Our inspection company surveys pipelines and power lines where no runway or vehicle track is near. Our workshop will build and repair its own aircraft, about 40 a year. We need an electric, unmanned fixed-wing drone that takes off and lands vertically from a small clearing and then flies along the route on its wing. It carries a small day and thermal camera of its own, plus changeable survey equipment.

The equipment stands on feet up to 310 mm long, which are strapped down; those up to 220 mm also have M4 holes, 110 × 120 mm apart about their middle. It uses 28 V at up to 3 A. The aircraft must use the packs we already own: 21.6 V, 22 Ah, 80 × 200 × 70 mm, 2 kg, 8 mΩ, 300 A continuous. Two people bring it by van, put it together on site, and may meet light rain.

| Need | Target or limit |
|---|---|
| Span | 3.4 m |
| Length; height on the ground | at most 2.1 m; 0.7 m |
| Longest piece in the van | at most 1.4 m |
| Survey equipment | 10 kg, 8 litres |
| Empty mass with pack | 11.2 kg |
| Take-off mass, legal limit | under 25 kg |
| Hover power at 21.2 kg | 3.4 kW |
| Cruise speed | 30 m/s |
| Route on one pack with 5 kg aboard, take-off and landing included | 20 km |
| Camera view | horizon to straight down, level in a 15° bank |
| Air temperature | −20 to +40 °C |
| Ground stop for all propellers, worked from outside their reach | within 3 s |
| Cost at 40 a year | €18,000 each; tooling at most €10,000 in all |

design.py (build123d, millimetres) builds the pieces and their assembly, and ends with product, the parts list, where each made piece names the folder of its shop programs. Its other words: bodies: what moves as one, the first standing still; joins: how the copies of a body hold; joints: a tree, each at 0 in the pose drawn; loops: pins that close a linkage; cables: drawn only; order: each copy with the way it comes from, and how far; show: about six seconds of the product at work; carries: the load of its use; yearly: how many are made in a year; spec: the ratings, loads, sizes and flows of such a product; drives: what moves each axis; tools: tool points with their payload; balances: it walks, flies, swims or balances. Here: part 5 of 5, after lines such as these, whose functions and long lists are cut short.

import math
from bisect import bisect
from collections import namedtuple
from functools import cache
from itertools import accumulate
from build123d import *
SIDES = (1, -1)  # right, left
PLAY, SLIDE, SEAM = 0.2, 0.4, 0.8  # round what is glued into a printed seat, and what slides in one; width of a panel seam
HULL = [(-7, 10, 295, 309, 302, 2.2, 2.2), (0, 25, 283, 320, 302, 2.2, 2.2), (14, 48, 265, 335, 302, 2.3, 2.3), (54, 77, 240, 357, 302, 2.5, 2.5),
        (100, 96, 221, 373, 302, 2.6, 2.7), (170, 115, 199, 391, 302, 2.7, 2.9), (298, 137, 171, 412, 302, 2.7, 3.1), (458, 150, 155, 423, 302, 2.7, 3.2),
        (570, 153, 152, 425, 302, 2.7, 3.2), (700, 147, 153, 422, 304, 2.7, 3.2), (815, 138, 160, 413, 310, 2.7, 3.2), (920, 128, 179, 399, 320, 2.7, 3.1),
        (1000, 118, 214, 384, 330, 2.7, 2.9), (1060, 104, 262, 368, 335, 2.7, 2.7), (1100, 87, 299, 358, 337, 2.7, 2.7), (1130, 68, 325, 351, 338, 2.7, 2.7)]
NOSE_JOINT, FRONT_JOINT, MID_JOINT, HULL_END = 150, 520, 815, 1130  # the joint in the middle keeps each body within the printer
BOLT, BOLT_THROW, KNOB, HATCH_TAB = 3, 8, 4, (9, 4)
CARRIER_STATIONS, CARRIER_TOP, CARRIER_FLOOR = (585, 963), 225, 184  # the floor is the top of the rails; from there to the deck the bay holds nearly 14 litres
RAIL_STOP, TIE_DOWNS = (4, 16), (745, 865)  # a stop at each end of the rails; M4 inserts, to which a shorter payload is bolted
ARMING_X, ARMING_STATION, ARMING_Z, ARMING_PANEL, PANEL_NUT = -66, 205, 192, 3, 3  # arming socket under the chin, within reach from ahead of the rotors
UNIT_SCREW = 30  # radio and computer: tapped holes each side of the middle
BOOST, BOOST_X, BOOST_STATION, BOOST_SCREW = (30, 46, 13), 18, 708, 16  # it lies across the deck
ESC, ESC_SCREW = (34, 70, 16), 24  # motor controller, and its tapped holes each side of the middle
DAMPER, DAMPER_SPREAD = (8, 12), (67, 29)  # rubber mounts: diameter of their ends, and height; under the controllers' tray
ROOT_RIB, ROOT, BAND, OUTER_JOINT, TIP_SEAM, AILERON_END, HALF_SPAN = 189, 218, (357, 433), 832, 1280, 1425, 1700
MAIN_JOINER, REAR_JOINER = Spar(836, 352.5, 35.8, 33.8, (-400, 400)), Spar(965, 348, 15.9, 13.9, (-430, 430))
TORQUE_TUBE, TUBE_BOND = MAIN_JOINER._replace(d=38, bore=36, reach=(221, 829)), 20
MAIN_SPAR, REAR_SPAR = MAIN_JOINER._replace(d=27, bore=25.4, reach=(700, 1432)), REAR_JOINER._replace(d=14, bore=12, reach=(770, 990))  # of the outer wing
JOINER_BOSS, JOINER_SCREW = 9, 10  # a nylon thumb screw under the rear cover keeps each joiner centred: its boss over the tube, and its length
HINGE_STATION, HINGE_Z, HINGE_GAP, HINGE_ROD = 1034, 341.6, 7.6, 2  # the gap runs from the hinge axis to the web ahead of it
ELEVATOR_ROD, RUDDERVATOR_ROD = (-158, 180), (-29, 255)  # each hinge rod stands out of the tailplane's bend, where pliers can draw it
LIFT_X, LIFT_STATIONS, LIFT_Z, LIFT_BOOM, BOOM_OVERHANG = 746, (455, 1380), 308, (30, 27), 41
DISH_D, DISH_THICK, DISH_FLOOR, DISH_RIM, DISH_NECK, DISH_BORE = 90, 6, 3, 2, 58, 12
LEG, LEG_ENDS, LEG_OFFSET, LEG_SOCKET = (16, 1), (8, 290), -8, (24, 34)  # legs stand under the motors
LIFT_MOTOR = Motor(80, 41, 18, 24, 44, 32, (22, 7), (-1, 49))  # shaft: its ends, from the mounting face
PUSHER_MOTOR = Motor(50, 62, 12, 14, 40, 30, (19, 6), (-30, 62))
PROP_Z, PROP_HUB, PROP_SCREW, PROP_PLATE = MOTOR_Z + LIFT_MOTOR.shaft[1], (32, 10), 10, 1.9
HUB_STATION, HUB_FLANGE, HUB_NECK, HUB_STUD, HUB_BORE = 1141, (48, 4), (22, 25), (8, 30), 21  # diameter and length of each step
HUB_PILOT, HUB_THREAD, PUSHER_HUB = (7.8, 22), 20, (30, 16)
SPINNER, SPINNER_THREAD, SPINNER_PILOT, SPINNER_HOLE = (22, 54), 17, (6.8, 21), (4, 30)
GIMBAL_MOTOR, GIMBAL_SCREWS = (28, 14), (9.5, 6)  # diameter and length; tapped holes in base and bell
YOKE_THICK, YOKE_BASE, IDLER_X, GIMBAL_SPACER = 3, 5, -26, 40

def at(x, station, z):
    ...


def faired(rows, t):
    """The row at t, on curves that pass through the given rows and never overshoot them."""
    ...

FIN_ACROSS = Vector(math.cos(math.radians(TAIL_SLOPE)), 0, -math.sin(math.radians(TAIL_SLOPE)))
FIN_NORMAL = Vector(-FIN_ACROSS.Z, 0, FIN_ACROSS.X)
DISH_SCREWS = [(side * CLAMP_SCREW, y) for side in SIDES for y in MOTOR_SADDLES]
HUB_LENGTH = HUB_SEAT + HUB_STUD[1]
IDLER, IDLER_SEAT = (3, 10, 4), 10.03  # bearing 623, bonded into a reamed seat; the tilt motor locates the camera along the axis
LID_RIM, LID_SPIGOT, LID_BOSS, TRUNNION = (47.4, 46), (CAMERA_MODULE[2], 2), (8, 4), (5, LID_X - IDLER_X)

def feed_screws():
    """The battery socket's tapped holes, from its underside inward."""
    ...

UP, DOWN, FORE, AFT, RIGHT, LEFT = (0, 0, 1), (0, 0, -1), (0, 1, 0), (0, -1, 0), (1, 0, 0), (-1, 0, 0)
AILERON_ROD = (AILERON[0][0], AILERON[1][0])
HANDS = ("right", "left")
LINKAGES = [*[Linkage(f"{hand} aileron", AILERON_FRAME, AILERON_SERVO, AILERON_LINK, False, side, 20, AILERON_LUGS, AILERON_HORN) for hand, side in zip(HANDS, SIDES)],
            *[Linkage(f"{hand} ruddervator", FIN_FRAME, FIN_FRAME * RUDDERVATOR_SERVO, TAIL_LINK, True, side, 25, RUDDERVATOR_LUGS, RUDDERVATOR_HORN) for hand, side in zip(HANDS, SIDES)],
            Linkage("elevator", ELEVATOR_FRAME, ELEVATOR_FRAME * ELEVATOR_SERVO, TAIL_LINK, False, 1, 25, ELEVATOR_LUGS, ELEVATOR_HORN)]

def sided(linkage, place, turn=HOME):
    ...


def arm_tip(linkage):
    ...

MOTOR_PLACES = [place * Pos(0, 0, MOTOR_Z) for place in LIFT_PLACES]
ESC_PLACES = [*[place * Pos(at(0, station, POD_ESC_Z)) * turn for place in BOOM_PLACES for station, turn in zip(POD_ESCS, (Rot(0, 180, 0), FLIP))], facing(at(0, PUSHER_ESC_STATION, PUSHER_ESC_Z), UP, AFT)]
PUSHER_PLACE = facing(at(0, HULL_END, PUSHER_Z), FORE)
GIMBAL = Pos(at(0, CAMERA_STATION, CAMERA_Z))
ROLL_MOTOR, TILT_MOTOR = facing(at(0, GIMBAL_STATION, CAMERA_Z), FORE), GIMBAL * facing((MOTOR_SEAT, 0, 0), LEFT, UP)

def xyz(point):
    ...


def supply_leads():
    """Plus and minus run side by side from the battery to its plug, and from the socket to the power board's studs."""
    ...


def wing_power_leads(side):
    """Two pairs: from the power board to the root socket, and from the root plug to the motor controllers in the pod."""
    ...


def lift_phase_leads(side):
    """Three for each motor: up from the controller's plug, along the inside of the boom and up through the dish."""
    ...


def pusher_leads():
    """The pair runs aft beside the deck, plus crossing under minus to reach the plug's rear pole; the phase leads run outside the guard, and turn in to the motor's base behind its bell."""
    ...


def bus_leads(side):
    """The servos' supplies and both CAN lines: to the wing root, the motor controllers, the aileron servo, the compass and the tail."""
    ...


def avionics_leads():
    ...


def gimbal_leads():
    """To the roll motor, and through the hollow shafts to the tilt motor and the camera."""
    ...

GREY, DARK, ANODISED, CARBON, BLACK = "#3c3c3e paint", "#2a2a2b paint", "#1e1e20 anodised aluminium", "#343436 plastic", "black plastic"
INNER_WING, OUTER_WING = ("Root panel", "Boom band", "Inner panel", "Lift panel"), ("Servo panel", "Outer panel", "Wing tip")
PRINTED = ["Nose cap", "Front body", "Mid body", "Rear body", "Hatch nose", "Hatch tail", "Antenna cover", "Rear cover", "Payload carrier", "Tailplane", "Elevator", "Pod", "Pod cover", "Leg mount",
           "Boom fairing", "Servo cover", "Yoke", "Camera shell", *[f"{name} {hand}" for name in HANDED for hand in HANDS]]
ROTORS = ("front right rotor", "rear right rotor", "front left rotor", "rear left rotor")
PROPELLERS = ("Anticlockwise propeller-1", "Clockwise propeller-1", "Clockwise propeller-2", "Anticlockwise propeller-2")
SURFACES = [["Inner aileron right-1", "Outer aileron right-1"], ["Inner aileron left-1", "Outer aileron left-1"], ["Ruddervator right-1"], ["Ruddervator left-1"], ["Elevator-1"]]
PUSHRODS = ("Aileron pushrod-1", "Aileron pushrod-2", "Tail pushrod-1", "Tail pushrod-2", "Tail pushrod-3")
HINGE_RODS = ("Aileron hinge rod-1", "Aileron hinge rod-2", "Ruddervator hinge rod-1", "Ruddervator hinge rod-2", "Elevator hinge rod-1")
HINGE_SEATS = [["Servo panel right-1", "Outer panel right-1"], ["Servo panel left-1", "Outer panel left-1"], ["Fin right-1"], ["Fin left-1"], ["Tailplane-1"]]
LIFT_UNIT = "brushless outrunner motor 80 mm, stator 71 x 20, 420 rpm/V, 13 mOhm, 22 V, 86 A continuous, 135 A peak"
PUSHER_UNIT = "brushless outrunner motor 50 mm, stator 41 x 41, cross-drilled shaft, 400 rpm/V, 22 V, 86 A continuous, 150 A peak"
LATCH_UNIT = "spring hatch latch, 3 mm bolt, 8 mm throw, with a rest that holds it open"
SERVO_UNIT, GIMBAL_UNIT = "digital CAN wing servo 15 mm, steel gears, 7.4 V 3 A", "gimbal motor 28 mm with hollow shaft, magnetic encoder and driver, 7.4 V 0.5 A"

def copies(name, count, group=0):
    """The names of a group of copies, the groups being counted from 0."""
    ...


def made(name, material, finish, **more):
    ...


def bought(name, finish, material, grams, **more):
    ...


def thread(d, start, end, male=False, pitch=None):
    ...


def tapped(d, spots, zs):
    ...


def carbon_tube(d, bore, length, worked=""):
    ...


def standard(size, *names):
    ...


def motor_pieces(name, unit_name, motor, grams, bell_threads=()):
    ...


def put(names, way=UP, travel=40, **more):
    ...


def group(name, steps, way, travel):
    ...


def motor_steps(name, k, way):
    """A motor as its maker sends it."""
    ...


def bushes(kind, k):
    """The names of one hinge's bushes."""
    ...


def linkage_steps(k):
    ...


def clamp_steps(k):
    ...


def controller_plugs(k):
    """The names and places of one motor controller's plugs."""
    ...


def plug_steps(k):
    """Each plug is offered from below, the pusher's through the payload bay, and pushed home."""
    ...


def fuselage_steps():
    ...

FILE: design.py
def wing_steps(k):
    """One side's inner wing with its lift boom, pod and legs, and its outer wing."""
    hand, out, inward = HANDS[k], (SIDES[k], 0, 0), (-SIDES[k], 0, 0)
    panels = lambda names: [{"put": [f"{names[0]} {hand}-1"]}, *[put(f"{name} {hand}-1", out, 20) for name in names[1:]]]
    fairing = [{"put": [f"Boom fairing-{k + 1}"]}, put([*copies("Fairing insert", 2, k), f"Tail boom insert-{2 * k + 1}"], DOWN, 35), put(f"Tail socket-{k + 1}", AFT, 15)]
    spar = [{"put": [f"Torque tube-{k + 1}"]}, put(f"Joiner stop-{k + 1}", inward, 195), put(f"Torque lever-{k + 1}", inward, 20)]
    inner = [*panels(INNER_WING), *group(f"{hand} torque tube", spar, inward, 620), put([f"Wing power plug-{k + 1}", f"Wing signal plug-{2 * k + 1}"], inward, 30), put(f"Wing signal socket-{2 * k + 2}", out, 20), put(f"Lock insert-{2 * k + 1}", UP, 15),
             put(copies("Saddle insert", 4, k), DOWN, 15), *group(f"{hand} fairing", fairing, UP, 45), put(copies("Fairing screw", 2, k), DOWN, 50)]
    outer = [*panels(OUTER_WING[:-1]), put([f"Main spar-{k + 1}", f"Rear spar-{k + 1}"], inward, 640), put(f"Spar bush-{2 * k + 2}", inward, 135), put(f"Spar bush-{2 * k + 1}", inward, 15),
             put(f"Wing tip {hand}-1", out, 20), put(f"Wing signal plug-{2 * k + 2}", inward, 20),
             put([f"Lock insert-{2 * k + 2}", f"Compass-{k + 1}"], DOWN, 15), *linkage_steps(k)]
    boom = [{"put": [f"Lift boom-{k + 1}"]}, {"put": copies("Boom grommet", 4, k), "in_place": "threaded"}]  # pinched and worked into their slots
    for n, way in ((2 * k, FORE), (2 * k + 1, AFT)):
        drive = [{"put": [f"Motor dish-{n + 1}"]}, *motor_steps("Lift", n, UP), put(copies("Lift motor screw", 4, n), DOWN, 15)]
        boom += [put(f"Leg mount-{n + 1}", way, 70), put(f"Boom plug-{n + 1}", way, 15), put(copies("Saddle", 2, n), UP, 25), put(f"Saddle pin-{n + 2 * k + 1}", UP, 10),
                 *group(ROTORS[n] + " drive", drive, UP, 20),
                 *clamp_steps(2 * n), *clamp_steps(2 * n + 1), put(f"Leg-{n + 1}", DOWN, 40), put(f"Leg sleeve-{n + 1}", DOWN, 260), put(f"Foot-{n + 1}", DOWN, 25)]
    boom += [put(copies("Saddle", 2, 4 + k), UP, 25), put(copies("Saddle pin", 2, 2 * k + 1), UP, 10)]
    pod = [{"put": [f"Pod-{k + 1}"]}, put(copies("Motor controller", 2, k), DOWN, 30), put(copies("Motor controller screw", 4, k), UP, 60)]
    return [*group(f"{hand} inner wing", inner, out, 230), put(f"Lock screw-{2 * k + 1}", UP, 25),
            *group(f"{hand} lift boom", boom, DOWN, 100), *clamp_steps(8 + 2 * k), *clamp_steps(9 + 2 * k),
            *group(f"{hand} pod", pod, DOWN, 60), put(copies("Pod screw", 4, k), DOWN, 100), *plug_steps(2 * k), *plug_steps(2 * k + 1),
            put(f"Pod cover-{k + 1}", DOWN, 50), put(copies("Pod cover screw", 4, k), DOWN, 40), *group(f"{hand} outer wing", outer, out, 150), put(f"Lock screw-{2 * k + 2}", DOWN, 20)]


def tail_steps():
    steps = [{"put": ["Tailplane-1"]}, *linkage_steps(4)]
    for k, (hand, side) in enumerate(zip(HANDS, SIDES)):
        across, normal = (Vector(side * way.X, way.Y, way.Z) for way in (FIN_ACROSS, FIN_NORMAL))
        steps += [put(f"Fin {hand}-1", across, 20), put(f"Tail boom insert-{2 * k + 2}", DOWN, 15), *linkage_steps(2 + k), put(f"Blister {hand}-1", normal, 20), put(f"Blister screw-{k + 1}", normal, 25),
                  put(f"Tail boom-{k + 1}", FORE, 70), put(f"Tail boom screw-{2 * k + 2}", DOWN, 15)]
    return [put(copies("Tail plug", 2), AFT, 15), *group("tail", steps, AFT, 180), put(["Tail boom screw-1", "Tail boom screw-3"], DOWN, 15)]


def closing_steps():
    hatch = [{"put": ["Hatch tail-1"]}, put("Hatch nose-1", FORE, 15), put("Navigation receiver-1", UP, 30), put("Antenna cover-1", UP, 30), put(copies("Antenna cover screw", 2), DOWN, 15)]
    hinge, hook = at(0, MID_JOINT, faired(HULL, MID_JOINT)[2]), at(0, CARRIER_STATIONS[0] + SEAM, faired(HULL, CARRIER_STATIONS[0])[1])
    return [put("Battery-1", UP, 200), {"put": copies("Battery strap", 2), "in_place": "threaded"}, put("Battery plug-1", FORE, 15), put(copies("Hatch gasket", 2), UP, 20),
            {"group": "hatch", "steps": hatch}, put("@hatch", UP, 100, aside={bolt: [0, BOLT_THROW, 0] for bolt in copies("Latch bolt", 4)}),
            {"put": ["Rear cover-1"], "turn": {"at": xyz(hinge), "axis": list(RIGHT), "angle": -15}, "path": [[0, -20, 5], [0, 0, 60]]}, put("Cover bar-1", UP, 20), put(copies("Cover screw", 2), UP, 20),
            {"group": "carrier", "steps": [{"put": ["Payload carrier-1"]}, put(copies("Tie-down insert", 4), UP, 15)]},
            {"put": ["@carrier"], "turn": {"at": xyz(hook), "axis": list(RIGHT), "angle": 10}, "path": [[0, -12, 0], [0, 0, -80]]}, put(copies("Carrier screw", 4), DOWN, 60),
            put(PROPELLERS, UP, 20), put(copies("Propeller plate", 4), UP, 10), put(copies("Propeller screw", 8), UP, 25),
            put("Pusher propeller-1", AFT, 35), put("Spinner nut-1", AFT, 20), put("Arming plug-1", DOWN, 15)]


def chain(names, how="glue"):
    return [[a, b, how] for a, b in zip(names, names[1:])]


def held(names, host, how="press"):
    return [[name, host, how] for name in names]


def side_joins(k):
    hand, n = HANDS[k], k + 1
    piece = lambda name: f"{name} {hand}-1"
    return [*chain([piece(name) for name in INNER_WING]), *chain([piece(name) for name in OUTER_WING]), *chain(SURFACES[k]),
            *held(["Mid body-1", "Rear body-1", f"Wing power socket-{n}", f"Wing signal socket-{2 * n - 1}"], piece("Root rib"), "glue"),
            *held([f"Wing power plug-{n}", f"Wing signal plug-{2 * n - 1}"], piece("Root panel"), "glue"), [f"Wing signal socket-{2 * n}", piece("Lift panel"), "glue"],
            *held([f"Wing signal plug-{2 * n}", f"Main spar-{n}", f"Rear spar-{n}"], piece("Servo panel"), "glue"), [f"Compass-{n}", piece("Outer panel"), "glue"],
            *held([piece("Lift panel"), f"Torque lever-{n}", f"Joiner stop-{n}"], f"Torque tube-{n}", "glue"), *held(copies("Spar bush", 2, k), f"Main spar-{n}", "glue"),
            [f"Boom fairing-{n}", f"Tail socket-{n}", "glue"], [f"Tail plug-{n}", f"Tail socket-{n}", "press"], [piece("Fin"), "Tailplane-1", "glue"],
            [f"Hatch gasket-{n}", "Front body-1", "glue"], [f"Latch case-{2 * n - 1}", "Front body-1", "glue"], [f"Latch case-{2 * n}", "Mid body-1", "glue"],
            *held(copies("Boom grommet", 4, k), f"Lift boom-{n}", "glue"),
            *[[pin, f"Saddle-{m}", "press"] for pin, m in zip(copies("Saddle pin", 4, k), (4 * k + 2, 4 * k + 4, 2 * k + 9, 2 * k + 10))],
            *held([f"Lock insert-{2 * n - 1}"], piece("Root panel")), *held([f"Lock insert-{2 * n}"], piece("Servo panel")), *held(copies("Saddle insert", 4, k), piece("Lift panel")),
            *held([*copies("Fairing insert", 2, k), f"Tail boom insert-{2 * n - 1}"], f"Boom fairing-{n}"), *held([f"Tail boom insert-{2 * n}"], piece("Fin")),
            *[join for m in (2 * n - 1, 2 * n) for join in (*chain([f"Lift boom-{n}", f"Leg mount-{m}", f"Leg-{m}"]), [f"Leg sleeve-{m}", f"Leg-{m}", "glue"], [f"Foot-{m}", f"Leg-{m}", "press"], [f"Boom plug-{m}", f"Lift boom-{n}", "press"])]]


def linkage_joins(k):
    """A drop of glue at the mouth of its bore keeps each hinge rod in; cut through, it lets the rod be drawn out. All three of the tail's mouths are in the tailplane."""
    return [*[[bush, hosts[k][n // 2], "glue"] for kind, hosts in (("Lug", HINGE_SEATS), ("Knuckle", SURFACES)) for n, bush in enumerate(bushes(kind, k))],
            [f"Horn bush-{k + 1}", SURFACES[k][0], "glue"], [HINGE_RODS[k], SURFACES[k][0] if k < 2 else "Tailplane-1", "glue"], *held(copies("Rod keeper", 2, k), PUSHRODS[k])]


def surface_body(k):
    return [*SURFACES[k], *bushes("Knuckle", k), f"Horn bush-{k + 1}", *HINGE_RODS[k:k + (k < 2)]]


def hinge(name, place, way, span=None, on="airframe"):
    return {"name": name, "type": "hinge", "on": on, "moves": name, "at": xyz(place), "axis": xyz(way), **({"range": list(span)} if span else {})}


def linkage_joints(linkage):
    """The surface, the servo's arm and the pushrod; all turn about parallel axes."""
    servo, tip = (Plane(sided(linkage, place)) for place in (linkage.servo, arm_tip(linkage)))
    surface = sided(linkage, linkage.servo * Pos(0, -linkage.link)).position
    return [hinge(linkage.name, surface, servo.x_dir, (-linkage.travel, linkage.travel)), hinge(linkage.name + " servo", servo.origin, servo.x_dir, (-linkage.travel, linkage.travel)),
            hinge(linkage.name + " rod", tip.origin, servo.x_dir, on=linkage.name + " servo")]


def linkage_loop(linkage):
    horn = Plane(sided(linkage, arm_tip(linkage) * Pos(0, -linkage.link)))
    return {"between": [linkage.name + " rod", linkage.name], "at": xyz(horn.origin), "axis": xyz(horn.x_dir)}


def rotors_at(angle):
    return {name: angle * way for name, way in zip(ROTORS, (1, -1, -1, 1))}


def controls(roll, pitch, yaw):
    return {"right aileron servo": roll, "left aileron servo": -roll, "elevator servo": pitch, "right ruddervator servo": pitch + yaw, "left ruddervator servo": pitch - yaw}


product = {
    "name": "Twin-boom VTOL fixed-wing drone, 3.4 m span",
    "yearly": 40,
    "balances": True,
    "pieces": {
        **{key: value for name in PRINTED for key, value in made(name, "PA12", DARK if name.startswith(("Boom band", "Antenna cover", "Yoke")) else GREY).items()},
        **made("Spar bush", "PA12", "#d8d8d4 plastic"), **made("Joiner stop", "PA12", "#d8d8d4 plastic"), **made("Hatch gasket", "foam", "black rubber"),
        **made("Battery tray", "plywood", "birch"), **made("Controller tray", "plywood", "birch"),
        **made("Cover bar", "aluminium 6061-T6", "anodised aluminium"), **made("Equipment deck", "aluminium 5052-H32", "anodised aluminium"),
        **{key: value for name in ("Firewall", "Gimbal plate", "Propeller plate", "Saddle", "Clamp cap", "Torque lever") for key, value in made(name, "aluminium 6061-T6", ANODISED).items()},
        **made("Motor dish", "aluminium 6061-T6", ANODISED, threads=tapped(3, DISH_SCREWS, (0, DISH_THICK))),
        **made("Drive hub", "aluminium 7075-T6", ANODISED, threads=[thread(HUB_STUD[0], (0, 0, HUB_LENGTH), (0, 0, HUB_LENGTH - HUB_THREAD), True)]),
        **made("Spinner nut", "aluminium 7075-T6", ANODISED, threads=tapped(HUB_STUD[0], [(0, 0)], (0, SPINNER_THREAD))),
        **made("Camera lid", "aluminium 6061-T6", ANODISED, threads=tapped(IDLER[0], [(0, 0)], (TRUNNION[1], -LID_SPIGOT[1]))),
        **made("Aileron pushrod", "stainless steel 304", "stainless steel"), **made("Tail pushrod", "stainless steel 304", "stainless steel"),
        **made("Power board", "FR4", "green"), **made("Regulator board", "FR4", "green"),

        **{name: carbon_tube(spar.d, spar.bore, spar.reach[1] - spar.reach[0]) for name, spar in (("Main joiner", MAIN_JOINER), ("Rear joiner", REAR_JOINER), ("Main spar", MAIN_SPAR), ("Rear spar", REAR_SPAR))},
        "Torque tube": carbon_tube(TORQUE_TUBE.d, TORQUE_TUBE.bore, TORQUE_TUBE.reach[1] - TORQUE_TUBE.reach[0], ", two thirds of its plies at 45 degrees"),
        **{f"{name} hinge rod": carbon_tube(HINGE_ROD, 0, end - start) for name, (start, end) in (("Aileron", AILERON_ROD), ("Ruddervator", RUDDERVATOR_ROD), ("Elevator", ELEVATOR_ROD))},
        "Leg": carbon_tube(LEG[0], LEG[0] - 2 * LEG[1], LEG_ENDS[1] - LEG_ENDS[0]),
        "Leg sleeve": bought("streamlined closed-cell foam sleeve for 16 mm tube, 227 long, cut to drawing", BLACK, "foam", 4),
        # The booms are roll-wrapped stock, which the tubes' maker cuts and drills to drawing: bought, but no catalogue parts
        "Lift boom": carbon_tube(*LIFT_BOOM, LIFT_STATIONS[1] - LIFT_STATIONS[0] + 2 * BOOM_OVERHANG, ", slotted and drilled"),
        "Tail boom": bought("carbon fibre box tube 50 x 40 x 0.75, 445 long, drilled", "#48484a plastic", "carbon fibre", 85),
        **motor_pieces("Lift", LIFT_UNIT, LIFT_MOTOR, (127, 82, 10, 116), tapped(3, [(side * PROP_SCREW, 0) for side in SIDES], (LIFT_MOTOR.shaft[1], LIFT_MOTOR.shaft[1] - 9))),
        **motor_pieces("Pusher", PUSHER_UNIT, PUSHER_MOTOR, (150, 95, 7, 150)),
        "Anticlockwise propeller": bought("carbon propeller 23 x 7.5 in, anticlockwise", CARBON, "carbon fibre", 45),
        "Clockwise propeller": bought("carbon propeller 23 x 7.5 in, clockwise", CARBON, "carbon fibre", 45),
        "Pusher propeller": bought("carbon pusher propeller 21 x 14 in, anticlockwise from behind, drilled for two 3 mm pins", "#222224 plastic", "carbon fibre", 70),
        "Motor controller": bought("brushless motor controller with its own supply, a phase brake and two isolated CAN ports, 25 V 120 A, 150 A peak", ANODISED, "aluminium", 65, threads=tapped(3, [(0, way * ESC_SCREW) for way in SIDES], (0, 7))),
        "Supply plug": bought("keyed plug, two 6 mm contacts, 100 A, 150 A peak", "yellow plastic", "PA6", 7), "Phase plug": bought("keyed angled plug, three 6 mm contacts, 100 A, 150 A peak", "yellow plastic", "PA6", 10),
        "Bus plug": bought("keyed latching signal plug, ten-pole", BLACK, "PA6", 1),
        "Servo case": bought(SERVO_UNIT, ANODISED, "aluminium", 40), "Servo arm": bought(SERVO_UNIT, "aluminium", "aluminium", 5),
        "Rod keeper": bought("toothed push-on retaining ring for 3 mm rod", "stainless steel", "stainless spring steel", 0.1),
        **{name: bought("polyamide plain bearing 2 x 3.5 x 3", "#55585a plastic", "PA6", 0.03) for name in ("Lug bush", "Knuckle bush")},
        "Horn bush": bought("brass plain bearing 3 x 4.5 x 2.5", "brass", "brass", 0.2),
        "Joiner screw": bought("knurled nylon thumb screw M4 x 10", BLACK, "PA6", 0.6, threads=[thread(4, (0, 0, 0), (0, 0, -JOINER_SCREW), True)]),
        "Hub pin": bought("coiled spring pin ISO 8750 3 x 22", "stainless steel", "stainless spring steel", 0.9),
        "Drive pin": bought("coiled spring pin ISO 8750 3 x 12", "stainless steel", "stainless spring steel", 0.4),
        "Gimbal stator": bought(GIMBAL_UNIT, ANODISED, "aluminium", 16, threads=tapped(2, [(side * GIMBAL_SCREWS[0], 0) for side in SIDES], (0, 5))),
        "Gimbal rotor": bought(GIMBAL_UNIT, ANODISED, "aluminium", 12, threads=tapped(2, [(side * GIMBAL_SCREWS[1], 0) for side in SIDES], (GIMBAL_MOTOR[1], GIMBAL_MOTOR[1] - 4))),
        "Camera module": bought("daylight and thermal camera module, 5 V 2 W", BLACK, "aluminium", 38),
        "Gimbal spacer": bought("hexagon spacer M3 x 40, female both ends", "aluminium", "aluminium", 2.5, threads=tapped(3, [(0, 0)], (0, 9)) + tapped(3, [(0, 0)], (GIMBAL_SPACER, GIMBAL_SPACER - 9))),
        **{name: bought(kind, "black rubber", material, 1.5, threads=[thread(3, (0, 0, 0), (0, 0, -6), True), *tapped(3, [(0, 0)], (DAMPER[1], DAMPER[1] - depth))])
           for name, kind, material, depth in (("Tray damper", "hollow silicone low-load mount 15 x 12, 30 Shore A, 0.7 N/mm, M3 male and female", "silicone", 4),
                                               ("Gimbal damper", "rubber bobbin 8 x 12, M3 male and female", "rubber", 5))},
        "Battery": bought("lithium-ion battery pack 6S5P of tabless 21700 cells, 21.6 V 22 Ah, 8 mOhm, 300 A continuous, 500 A for 10 s, with thermistor and a protection board that cuts charging only",
                          "#27457a plastic", "PVC", 2000),
        "Battery strap": bought("hook-and-loop battery strap 20 mm", "#202020 fabric", "fabric", 5, flexible=True),
        "Battery plug": bought("anti-spark plug QS12, two-pole, 250 A, 600 A peak", BLACK, "PA6", 45),
        "Battery socket": bought("anti-spark socket QS12 in a screw-down shell, two-pole, 250 A, 600 A peak", BLACK, "PA6", 45, threads=[thread(3, *ends) for ends in feed_screws()]),
        "Arming socket": bought("push-pull panel socket with M12 thread, four-pole, potted, 4 A", "nickel", "brass", 12, threads=[thread(12, (0, 0, 0), (0, 0, -14), True, 1)]),
        "Arming plug": bought("latching push-pull plug with two bridges, 4 A", "red plastic", "PA6", 6),
        "Armed lamp": bought("sealed 8 mm panel lamp, red LED, 2 V 10 mA", "red plastic", "PC", 2),
        "Latch case": bought(LATCH_UNIT, BLACK, "PA6", 2), "Latch bolt": bought(LATCH_UNIT, "blackened steel", "stainless steel", 3),
        "Boom grommet": bought("rubber edge grommet for a 1.5 mm wall, 85 long", "black rubber", "rubber", 0.5),
        "Saddle pin": bought("slotted spring pin ISO 8752 3 x 5", "stainless steel", "stainless spring steel", 0.2),
        "Branch plug": bought("keyed board connector with its lead's plug, two 6 mm contacts, 75 A, 150 A peak", "yellow plastic", "PA6", 20),
        "Power terminal": bought("M8 power terminal, 36 solder pins, with screw and cable lug, 350 A", "tin", "brass", 22),
        **{f"Wing power {half}": bought(f"floating blind-mate power {half}, four 6 mm contacts, 75 A, 150 A peak", BLACK, "PA6", 24) for half in ("socket", "plug")},
        **{f"Wing signal {half}": bought(f"floating blind-mate signal {half}, twelve-pole, 5 A", BLACK, "PA6", 4) for half in ("socket", "plug")},
        **{f"Tail {half}": bought(f"push-pull circular {half}, six-pole, 5 A", BLACK, "PA6", 4) for half in ("socket", "plug")},
        "Payload socket": bought("M12 panel socket, twelve-pole: 28 V, Ethernet, CAN", "nickel", "brass", 12, threads=[thread(12, (0, 0, 0), (0, 0, -14), True, 1)]),
        **{f"{name} socket nut": bought("panel nut M12 x 1", "nickel", "brass", 2, threads=[thread(12, (0, 0, 0), (0, 0, PANEL_NUT), pitch=1)]) for name in ("Payload", "Arming")},
        "Payload converter": bought("step-up converter 28 V 3 A", ANODISED, "aluminium", 30, threads=tapped(3, [(0, way * BOOST_SCREW) for way in SIDES], (0, 7))),
        "Flight controller": bought("flight controller with inertial sensors, barometer and three CAN ports, 5 V 2 W", "#c8601c plastic", "ABS", 30),
        "Mission computer": bought("mission computer in a finned case, 25 V 10 W, with 5 V and 7.4 V outlets, a thermistor input and an isolated payload port", ANODISED, "aluminium", 90, threads=tapped(3, [(side * UNIT_SCREW, 0) for side in SIDES], (0, 7))),
        "Mesh radio": bought("mesh radio module 2.4 GHz, 5 V 6 W", "aluminium", "aluminium", 55, threads=tapped(3, [(side * UNIT_SCREW, 0) for side in SIDES], (0, 7))),
        "Radio antenna": bought("whip antenna 2.4 GHz with M6 bulkhead stud", BLACK, "TPU", 10, threads=[thread(6, (0, 0, 0), (0, 0, 12), True, 0.75)]),
        "Navigation receiver": bought("satellite navigation receiver with antenna, 5 V 0.5 W", BLACK, "ABS", 25),
        "Compass": bought("three-axis compass with CAN, 7.4 V 0.2 W", BLACK, "ABS", 6),
        "Rangefinder": bought("laser rangefinder, 5 V 0.4 W", BLACK, "ABS", 8),
        "Airspeed probe": bought("airspeed probe with pressure sensor, 5 V 0.1 W", "aluminium", "aluminium", 14),
        "Cable bush": bought("rubber sleeve grommet for an 8 mm hole", "black rubber", "rubber", 0.2),
        "Boom plug": bought("ribbed end plug for 30 mm tube", BLACK, "LDPE", 2), "Foot": bought("rubber ferrule for 16 mm tube", "black rubber", "rubber", 8),
        **standard("INSERT M3x6", "Nose insert", "Cover insert", "Deck insert", "Firewall insert", "Saddle insert"),
        **standard("INSERT M4x6", "Carrier insert", "Tie-down insert", "Joiner insert", "Lock insert", "Fairing insert", "Tail boom insert"),
        **standard("ISO7380 M3x6", "Board screw", "Deck unit screw", "Controller tray screw", "Gimbal plate screw"),
        **standard("ISO7380 M3x8", "Nose screw", "Avionics screw", "Deck screw", "Motor controller screw", "Firewall screw", "Spacer screw"), **standard("ISO7380 M3x10", "Cover screw", "Idler screw"),
        **standard("ISO7380 M4x6", "Tail boom screw"), **standard("ISO7380 M4x8", "Lock screw", "Lift motor screw", "Pusher motor screw"), **standard("ISO7380 M4x10", "Carrier screw", "Fairing screw"),
        **standard("ISO4762 M3x35", "Clamp screw"), **standard("ISO4762 M3x20", "Propeller screw"), **standard("ISO4762 M2x5", "Short gimbal screw"), **standard("ISO4762 M2x6", "Yoke screw"),
        **standard("TAPPING 2.9x9.5", "Antenna cover screw", "Tray screw", "Servo screw", "Pod screw", "Pod cover screw", "Blister screw"), **standard("ISO4035 M6x0.75", "Antenna nut"),
        **standard("STANDOFF M3x8", "Standoff"), **standard("CLINCH M3", "Clinch nut"), **standard("BEARING 623", "Idler outer ring", "Idler inner ring")},
    "bodies": {
        "airframe": ["Mid body-1"],
        **{name: [f"Lift bell-{k + 1}", f"Lift circlip-{k + 1}", PROPELLERS[k], f"Propeller plate-{k + 1}", *copies("Propeller screw", 2, k)] for k, name in enumerate(ROTORS)},
        "pusher": ["Pusher bell-1", "Pusher circlip-1", "Drive hub-1", "Hub pin-1", *copies("Drive pin", 2), "Pusher propeller-1", "Spinner nut-1"],
        **{linkage.name + part: names for k, linkage in enumerate(LINKAGES) for part, names in (("", surface_body(k)), (" servo", [f"Servo arm-{k + 1}"]), (" rod", [PUSHRODS[k], *copies("Rod keeper", 2, k)]))},
        "yoke": ["Yoke-1", "Gimbal rotor-1", "Gimbal stator-2", *copies("Yoke screw", 4), "Idler outer ring-1"],
        "camera": ["Camera shell-1", "Camera lid-1", "Camera module-1", "Gimbal rotor-2", *copies("Short gimbal screw", 2, 1), "Idler inner ring-1", "Idler screw-1"]},
    # "glue" is epoxy, but foam tape under the flight controllers and the navigation receiver, and contact cement on gaskets, grommets and leg sleeves
    # Each outer spar is glued only in the servo panel's first collar, and each torque tube only in the lift boom's two ribs; they slide in the others, so that the nylon can grow with the heat
    # Every screw in a metal thread goes in with a threadlocker that nylon bears; no join says so
    "joins": [
        *chain(["Front body-1", "Mid body-1", "Rear body-1"]), ["Hatch nose-1", "Hatch tail-1", "glue"], ["Navigation receiver-1", "Hatch tail-1", "glue"],
        ["Airspeed probe-1", "Front body-1", "glue"], ["Rangefinder-1", "Front body-1", "glue"], ["Armed lamp-1", "Front body-1", "glue"], ["Battery plug-1", "Battery socket-1", "press"], ["Arming plug-1", "Arming socket-1", "press"],
        *[[name, f"Motor controller-{k + 1}", "press"] for k in range(len(ESC_PLACES)) for name, _ in controller_plugs(k)],
        *held(["Drive hub-1", "Pusher bell-1"], "Hub pin-1"), *held(copies("Drive pin", 2), "Drive hub-1"), *held(copies("Tie-down insert", 4), "Payload carrier-1"),
        *held(copies("Nose insert", 4), "Nose cap-1"), *held(["Deck insert-1", "Deck insert-3", "Carrier insert-1", "Carrier insert-3"], "Mid body-1"),
        *held(["Deck insert-2", "Deck insert-4", "Carrier insert-2", "Carrier insert-4", *copies("Firewall insert", 4), *copies("Cover insert", 2), *copies("Joiner insert", 2)], "Rear body-1"),
        *held(copies("Battery strap", 2), "Battery-1", "tie"), *held(copies("Battery strap", 2), "Battery tray-1", "tie"),
        *held(copies("Standoff", 8) + copies("Clinch nut", 4), "Equipment deck-1"), *held(copies("Flight controller", 3), "Controller tray-1", "glue"),
        *held(copies("Branch plug", 5) + copies("Power terminal", 2), "Power board-1", "solder"),
        *side_joins(0), *side_joins(1), *[join for k in range(len(LINKAGES)) for join in linkage_joins(k)],
        ["Cable bush-1", "Gimbal plate-1", "press"], ["Idler outer ring-1", "Yoke-1", "glue"], ["Camera lid-1", "Camera shell-1", "glue"], ["Camera module-1", "Camera shell-1", "glue"]],
    "joints": [
        *[hinge(name, place.position, UP) for name, place in zip(ROTORS, MOTOR_PLACES)], hinge("pusher", PUSHER_PLACE.position, AFT),
        *[joint for linkage in LINKAGES for joint in linkage_joints(linkage)],
        {**hinge("yoke", ROLL_MOTOR.position, FORE, (-20, 20)), "name": "camera roll"}, {**hinge("camera", GIMBAL.position, RIGHT, (-90, 20), on="yoke"), "name": "camera tilt"}],
    "loops": [linkage_loop(linkage) for linkage in LINKAGES],
    "drives": [
        *[{"joint": name, "by": [f"Lift stator-{k + 1}", f"Lift bell-{k + 1}"], "rated": 1.9, "peak": 3, "speed": 6800 * 6} for k, name in enumerate(ROTORS)],
        {"joint": "pusher", "by": ["Pusher stator-1", "Pusher bell-1"], "rated": 2, "peak": 3.5, "speed": 8000 * 6},
        *[{"joint": linkage.name + " servo", "by": [f"Servo case-{k + 1}", f"Servo arm-{k + 1}"], "rated": 1.5, "peak": 2.5, "speed": 400} for k, linkage in enumerate(LINKAGES)],
        *[{"joint": name, "by": [f"Gimbal stator-{k}", f"Gimbal rotor-{k}"], "rated": 0.025, "peak": 0.05, "speed": 120} for k, name in ((1, "camera roll"), (2, "camera tilt"))]],
    "tools": [{"on": "Payload carrier-1", "at": xyz(at(0, sum(TIE_DOWNS) / 2, CARRIER_FLOOR)), "payload_kg": 10}],
    "carries": [{"on": ["Payload carrier-1"], "newtons": 100}],
    # Motor rail, 21.6 V: 160 A in hover at 21.2 kg and 200 A at 24.4 kg, 300 A in a climbing transition, and up to 500 A for a moment. Battery, anti-spark plug, paired leads, power board.
    #   With the pack's sag a front rotor gives 106 N at 21.6 V and 97 N at landing charge: a trimmed thrust of 1.67 and 1.52 times 21.2 kg, or 1.45 and 1.32 times 24.4 kg.
    #   The board switches the rail's return with eight MOSFETs, which conduct only while the arming plug is in, and for 1.7 to 2 seconds after.
    #   The stop: once both the plug's loops have been open for 0.3 seconds, a core beside the regulator board's supply tells the flight controllers, which have all five motor controllers short their phases and so brake.
    #   The plug has two bridges, each with its own loop and holding circuit, and either keeps the motors on; the lamp beside it is fed by the arming lead's third pair.
    #   Five branches, each with a 125 A fuse, so that a fault takes one motor only; their plugs and leads bear 150 A. The controllers limit each lift motor to 135 A,
    #   and the pusher to 150 A in its phases and 120 A in its branch.
    #   Each lift motor: its controller in the pod, fed by a pair through the wing; three phase leads inside the boom, 8 mm2 to the front (76 to 87 A in hover) and 6 mm2 to the rear (50 to 57 A).
    #   Pusher: its controller in the fuselage's tail; three phase leads of 8 mm2. In a dash it takes about 112 A at 7,600 rpm. Each controller makes its own logic supply.
    # Ahead of the switch, on the power board: 21.6 V, 4 A, fused at 7 A, to the step-up converter, which gives 28 V 3 A to the payload socket; and 21.6 V, 9 A, fused at 15 A, to the regulator board, which gives:
    #   5 V, 1.3 A, from either of two converters through a 3 A diode: three flight controllers and the navigation receiver, each on its own lead.
    #   7.4 V, 5 x 5 A: a fused converter for each servo (3 A stalled), on its own cores; each aileron's also feeds that wing's compass.
    #   21.6 V, 1.3 A, fused at 3 A: mission computer, which feeds the radio, airspeed probe, rangefinder, both gimbal motors with their encoders, and the camera.
    # Three CAN lines, each run from unit to unit with 120 ohms in the two at its ends; the flight controllers are on all three, and the motor controllers on A and B:
    #   A: right compass, right aileron, right pod, regulator board with the pusher, left pod, left ruddervator.
    #   B: left compass, left aileron, left pod, regulator board with the pusher, right pod, right ruddervator, elevator. A pod's lead takes both lines out and back.
    #   C: mission computer, regulator board, navigation receiver. The payload's Ethernet and CAN come from the mission computer's isolated port. The computer also reads the pack's thermistor for the flight controllers.
    "cables": [*supply_leads(), *pusher_leads(), *avionics_leads(), *gimbal_leads(), *[cable for side in SIDES for leads in (wing_power_leads, lift_phase_leads, bus_leads) for cable in leads(side)]],
    "order": [*fuselage_steps(), *wing_steps(0), *wing_steps(1), *tail_steps(), *closing_steps()],
    "show": [{"move": {**controls(20, 25, 0), "camera tilt": 20}, "seconds": 0.7}, {"move": {**controls(-20, -25, 0), "camera tilt": -30}, "seconds": 0.8},
             {"move": {**controls(0, 0, 0), **rotors_at(1490), "camera tilt": -90}, "seconds": 1.6, "steady": True},
             {"move": {**controls(0, -10, 0), **rotors_at(2460), "pusher": 780, "camera tilt": -40, "camera roll": -20}, "seconds": 1.2, "steady": True},
             {"move": {**controls(18, -8, 15), **rotors_at(2700), "pusher": 1750, "camera roll": 20}, "seconds": 1, "steady": True},
             {"move": {**controls(0, 0, 0), "pusher": 2520, "camera tilt": 0, "camera roll": 0}, "seconds": 0.8, "steady": True}],
    # Loads: a rotor's and the pusher's greatest thrust
    "spec": {"size": [2 * HALF_SPAN, 1860, None], "grams": 11200, "volts": 21.6, "watts": 3400,
             "loads": [{"on": "Motor dish-1", "newtons": 104, "way": xyz(UP), "at": xyz(MOTOR_PLACES[0].position)}, {"on": "Firewall-1", "newtons": 115, "way": xyz(FORE), "at": xyz(PUSHER_PLACE.position)}]}}
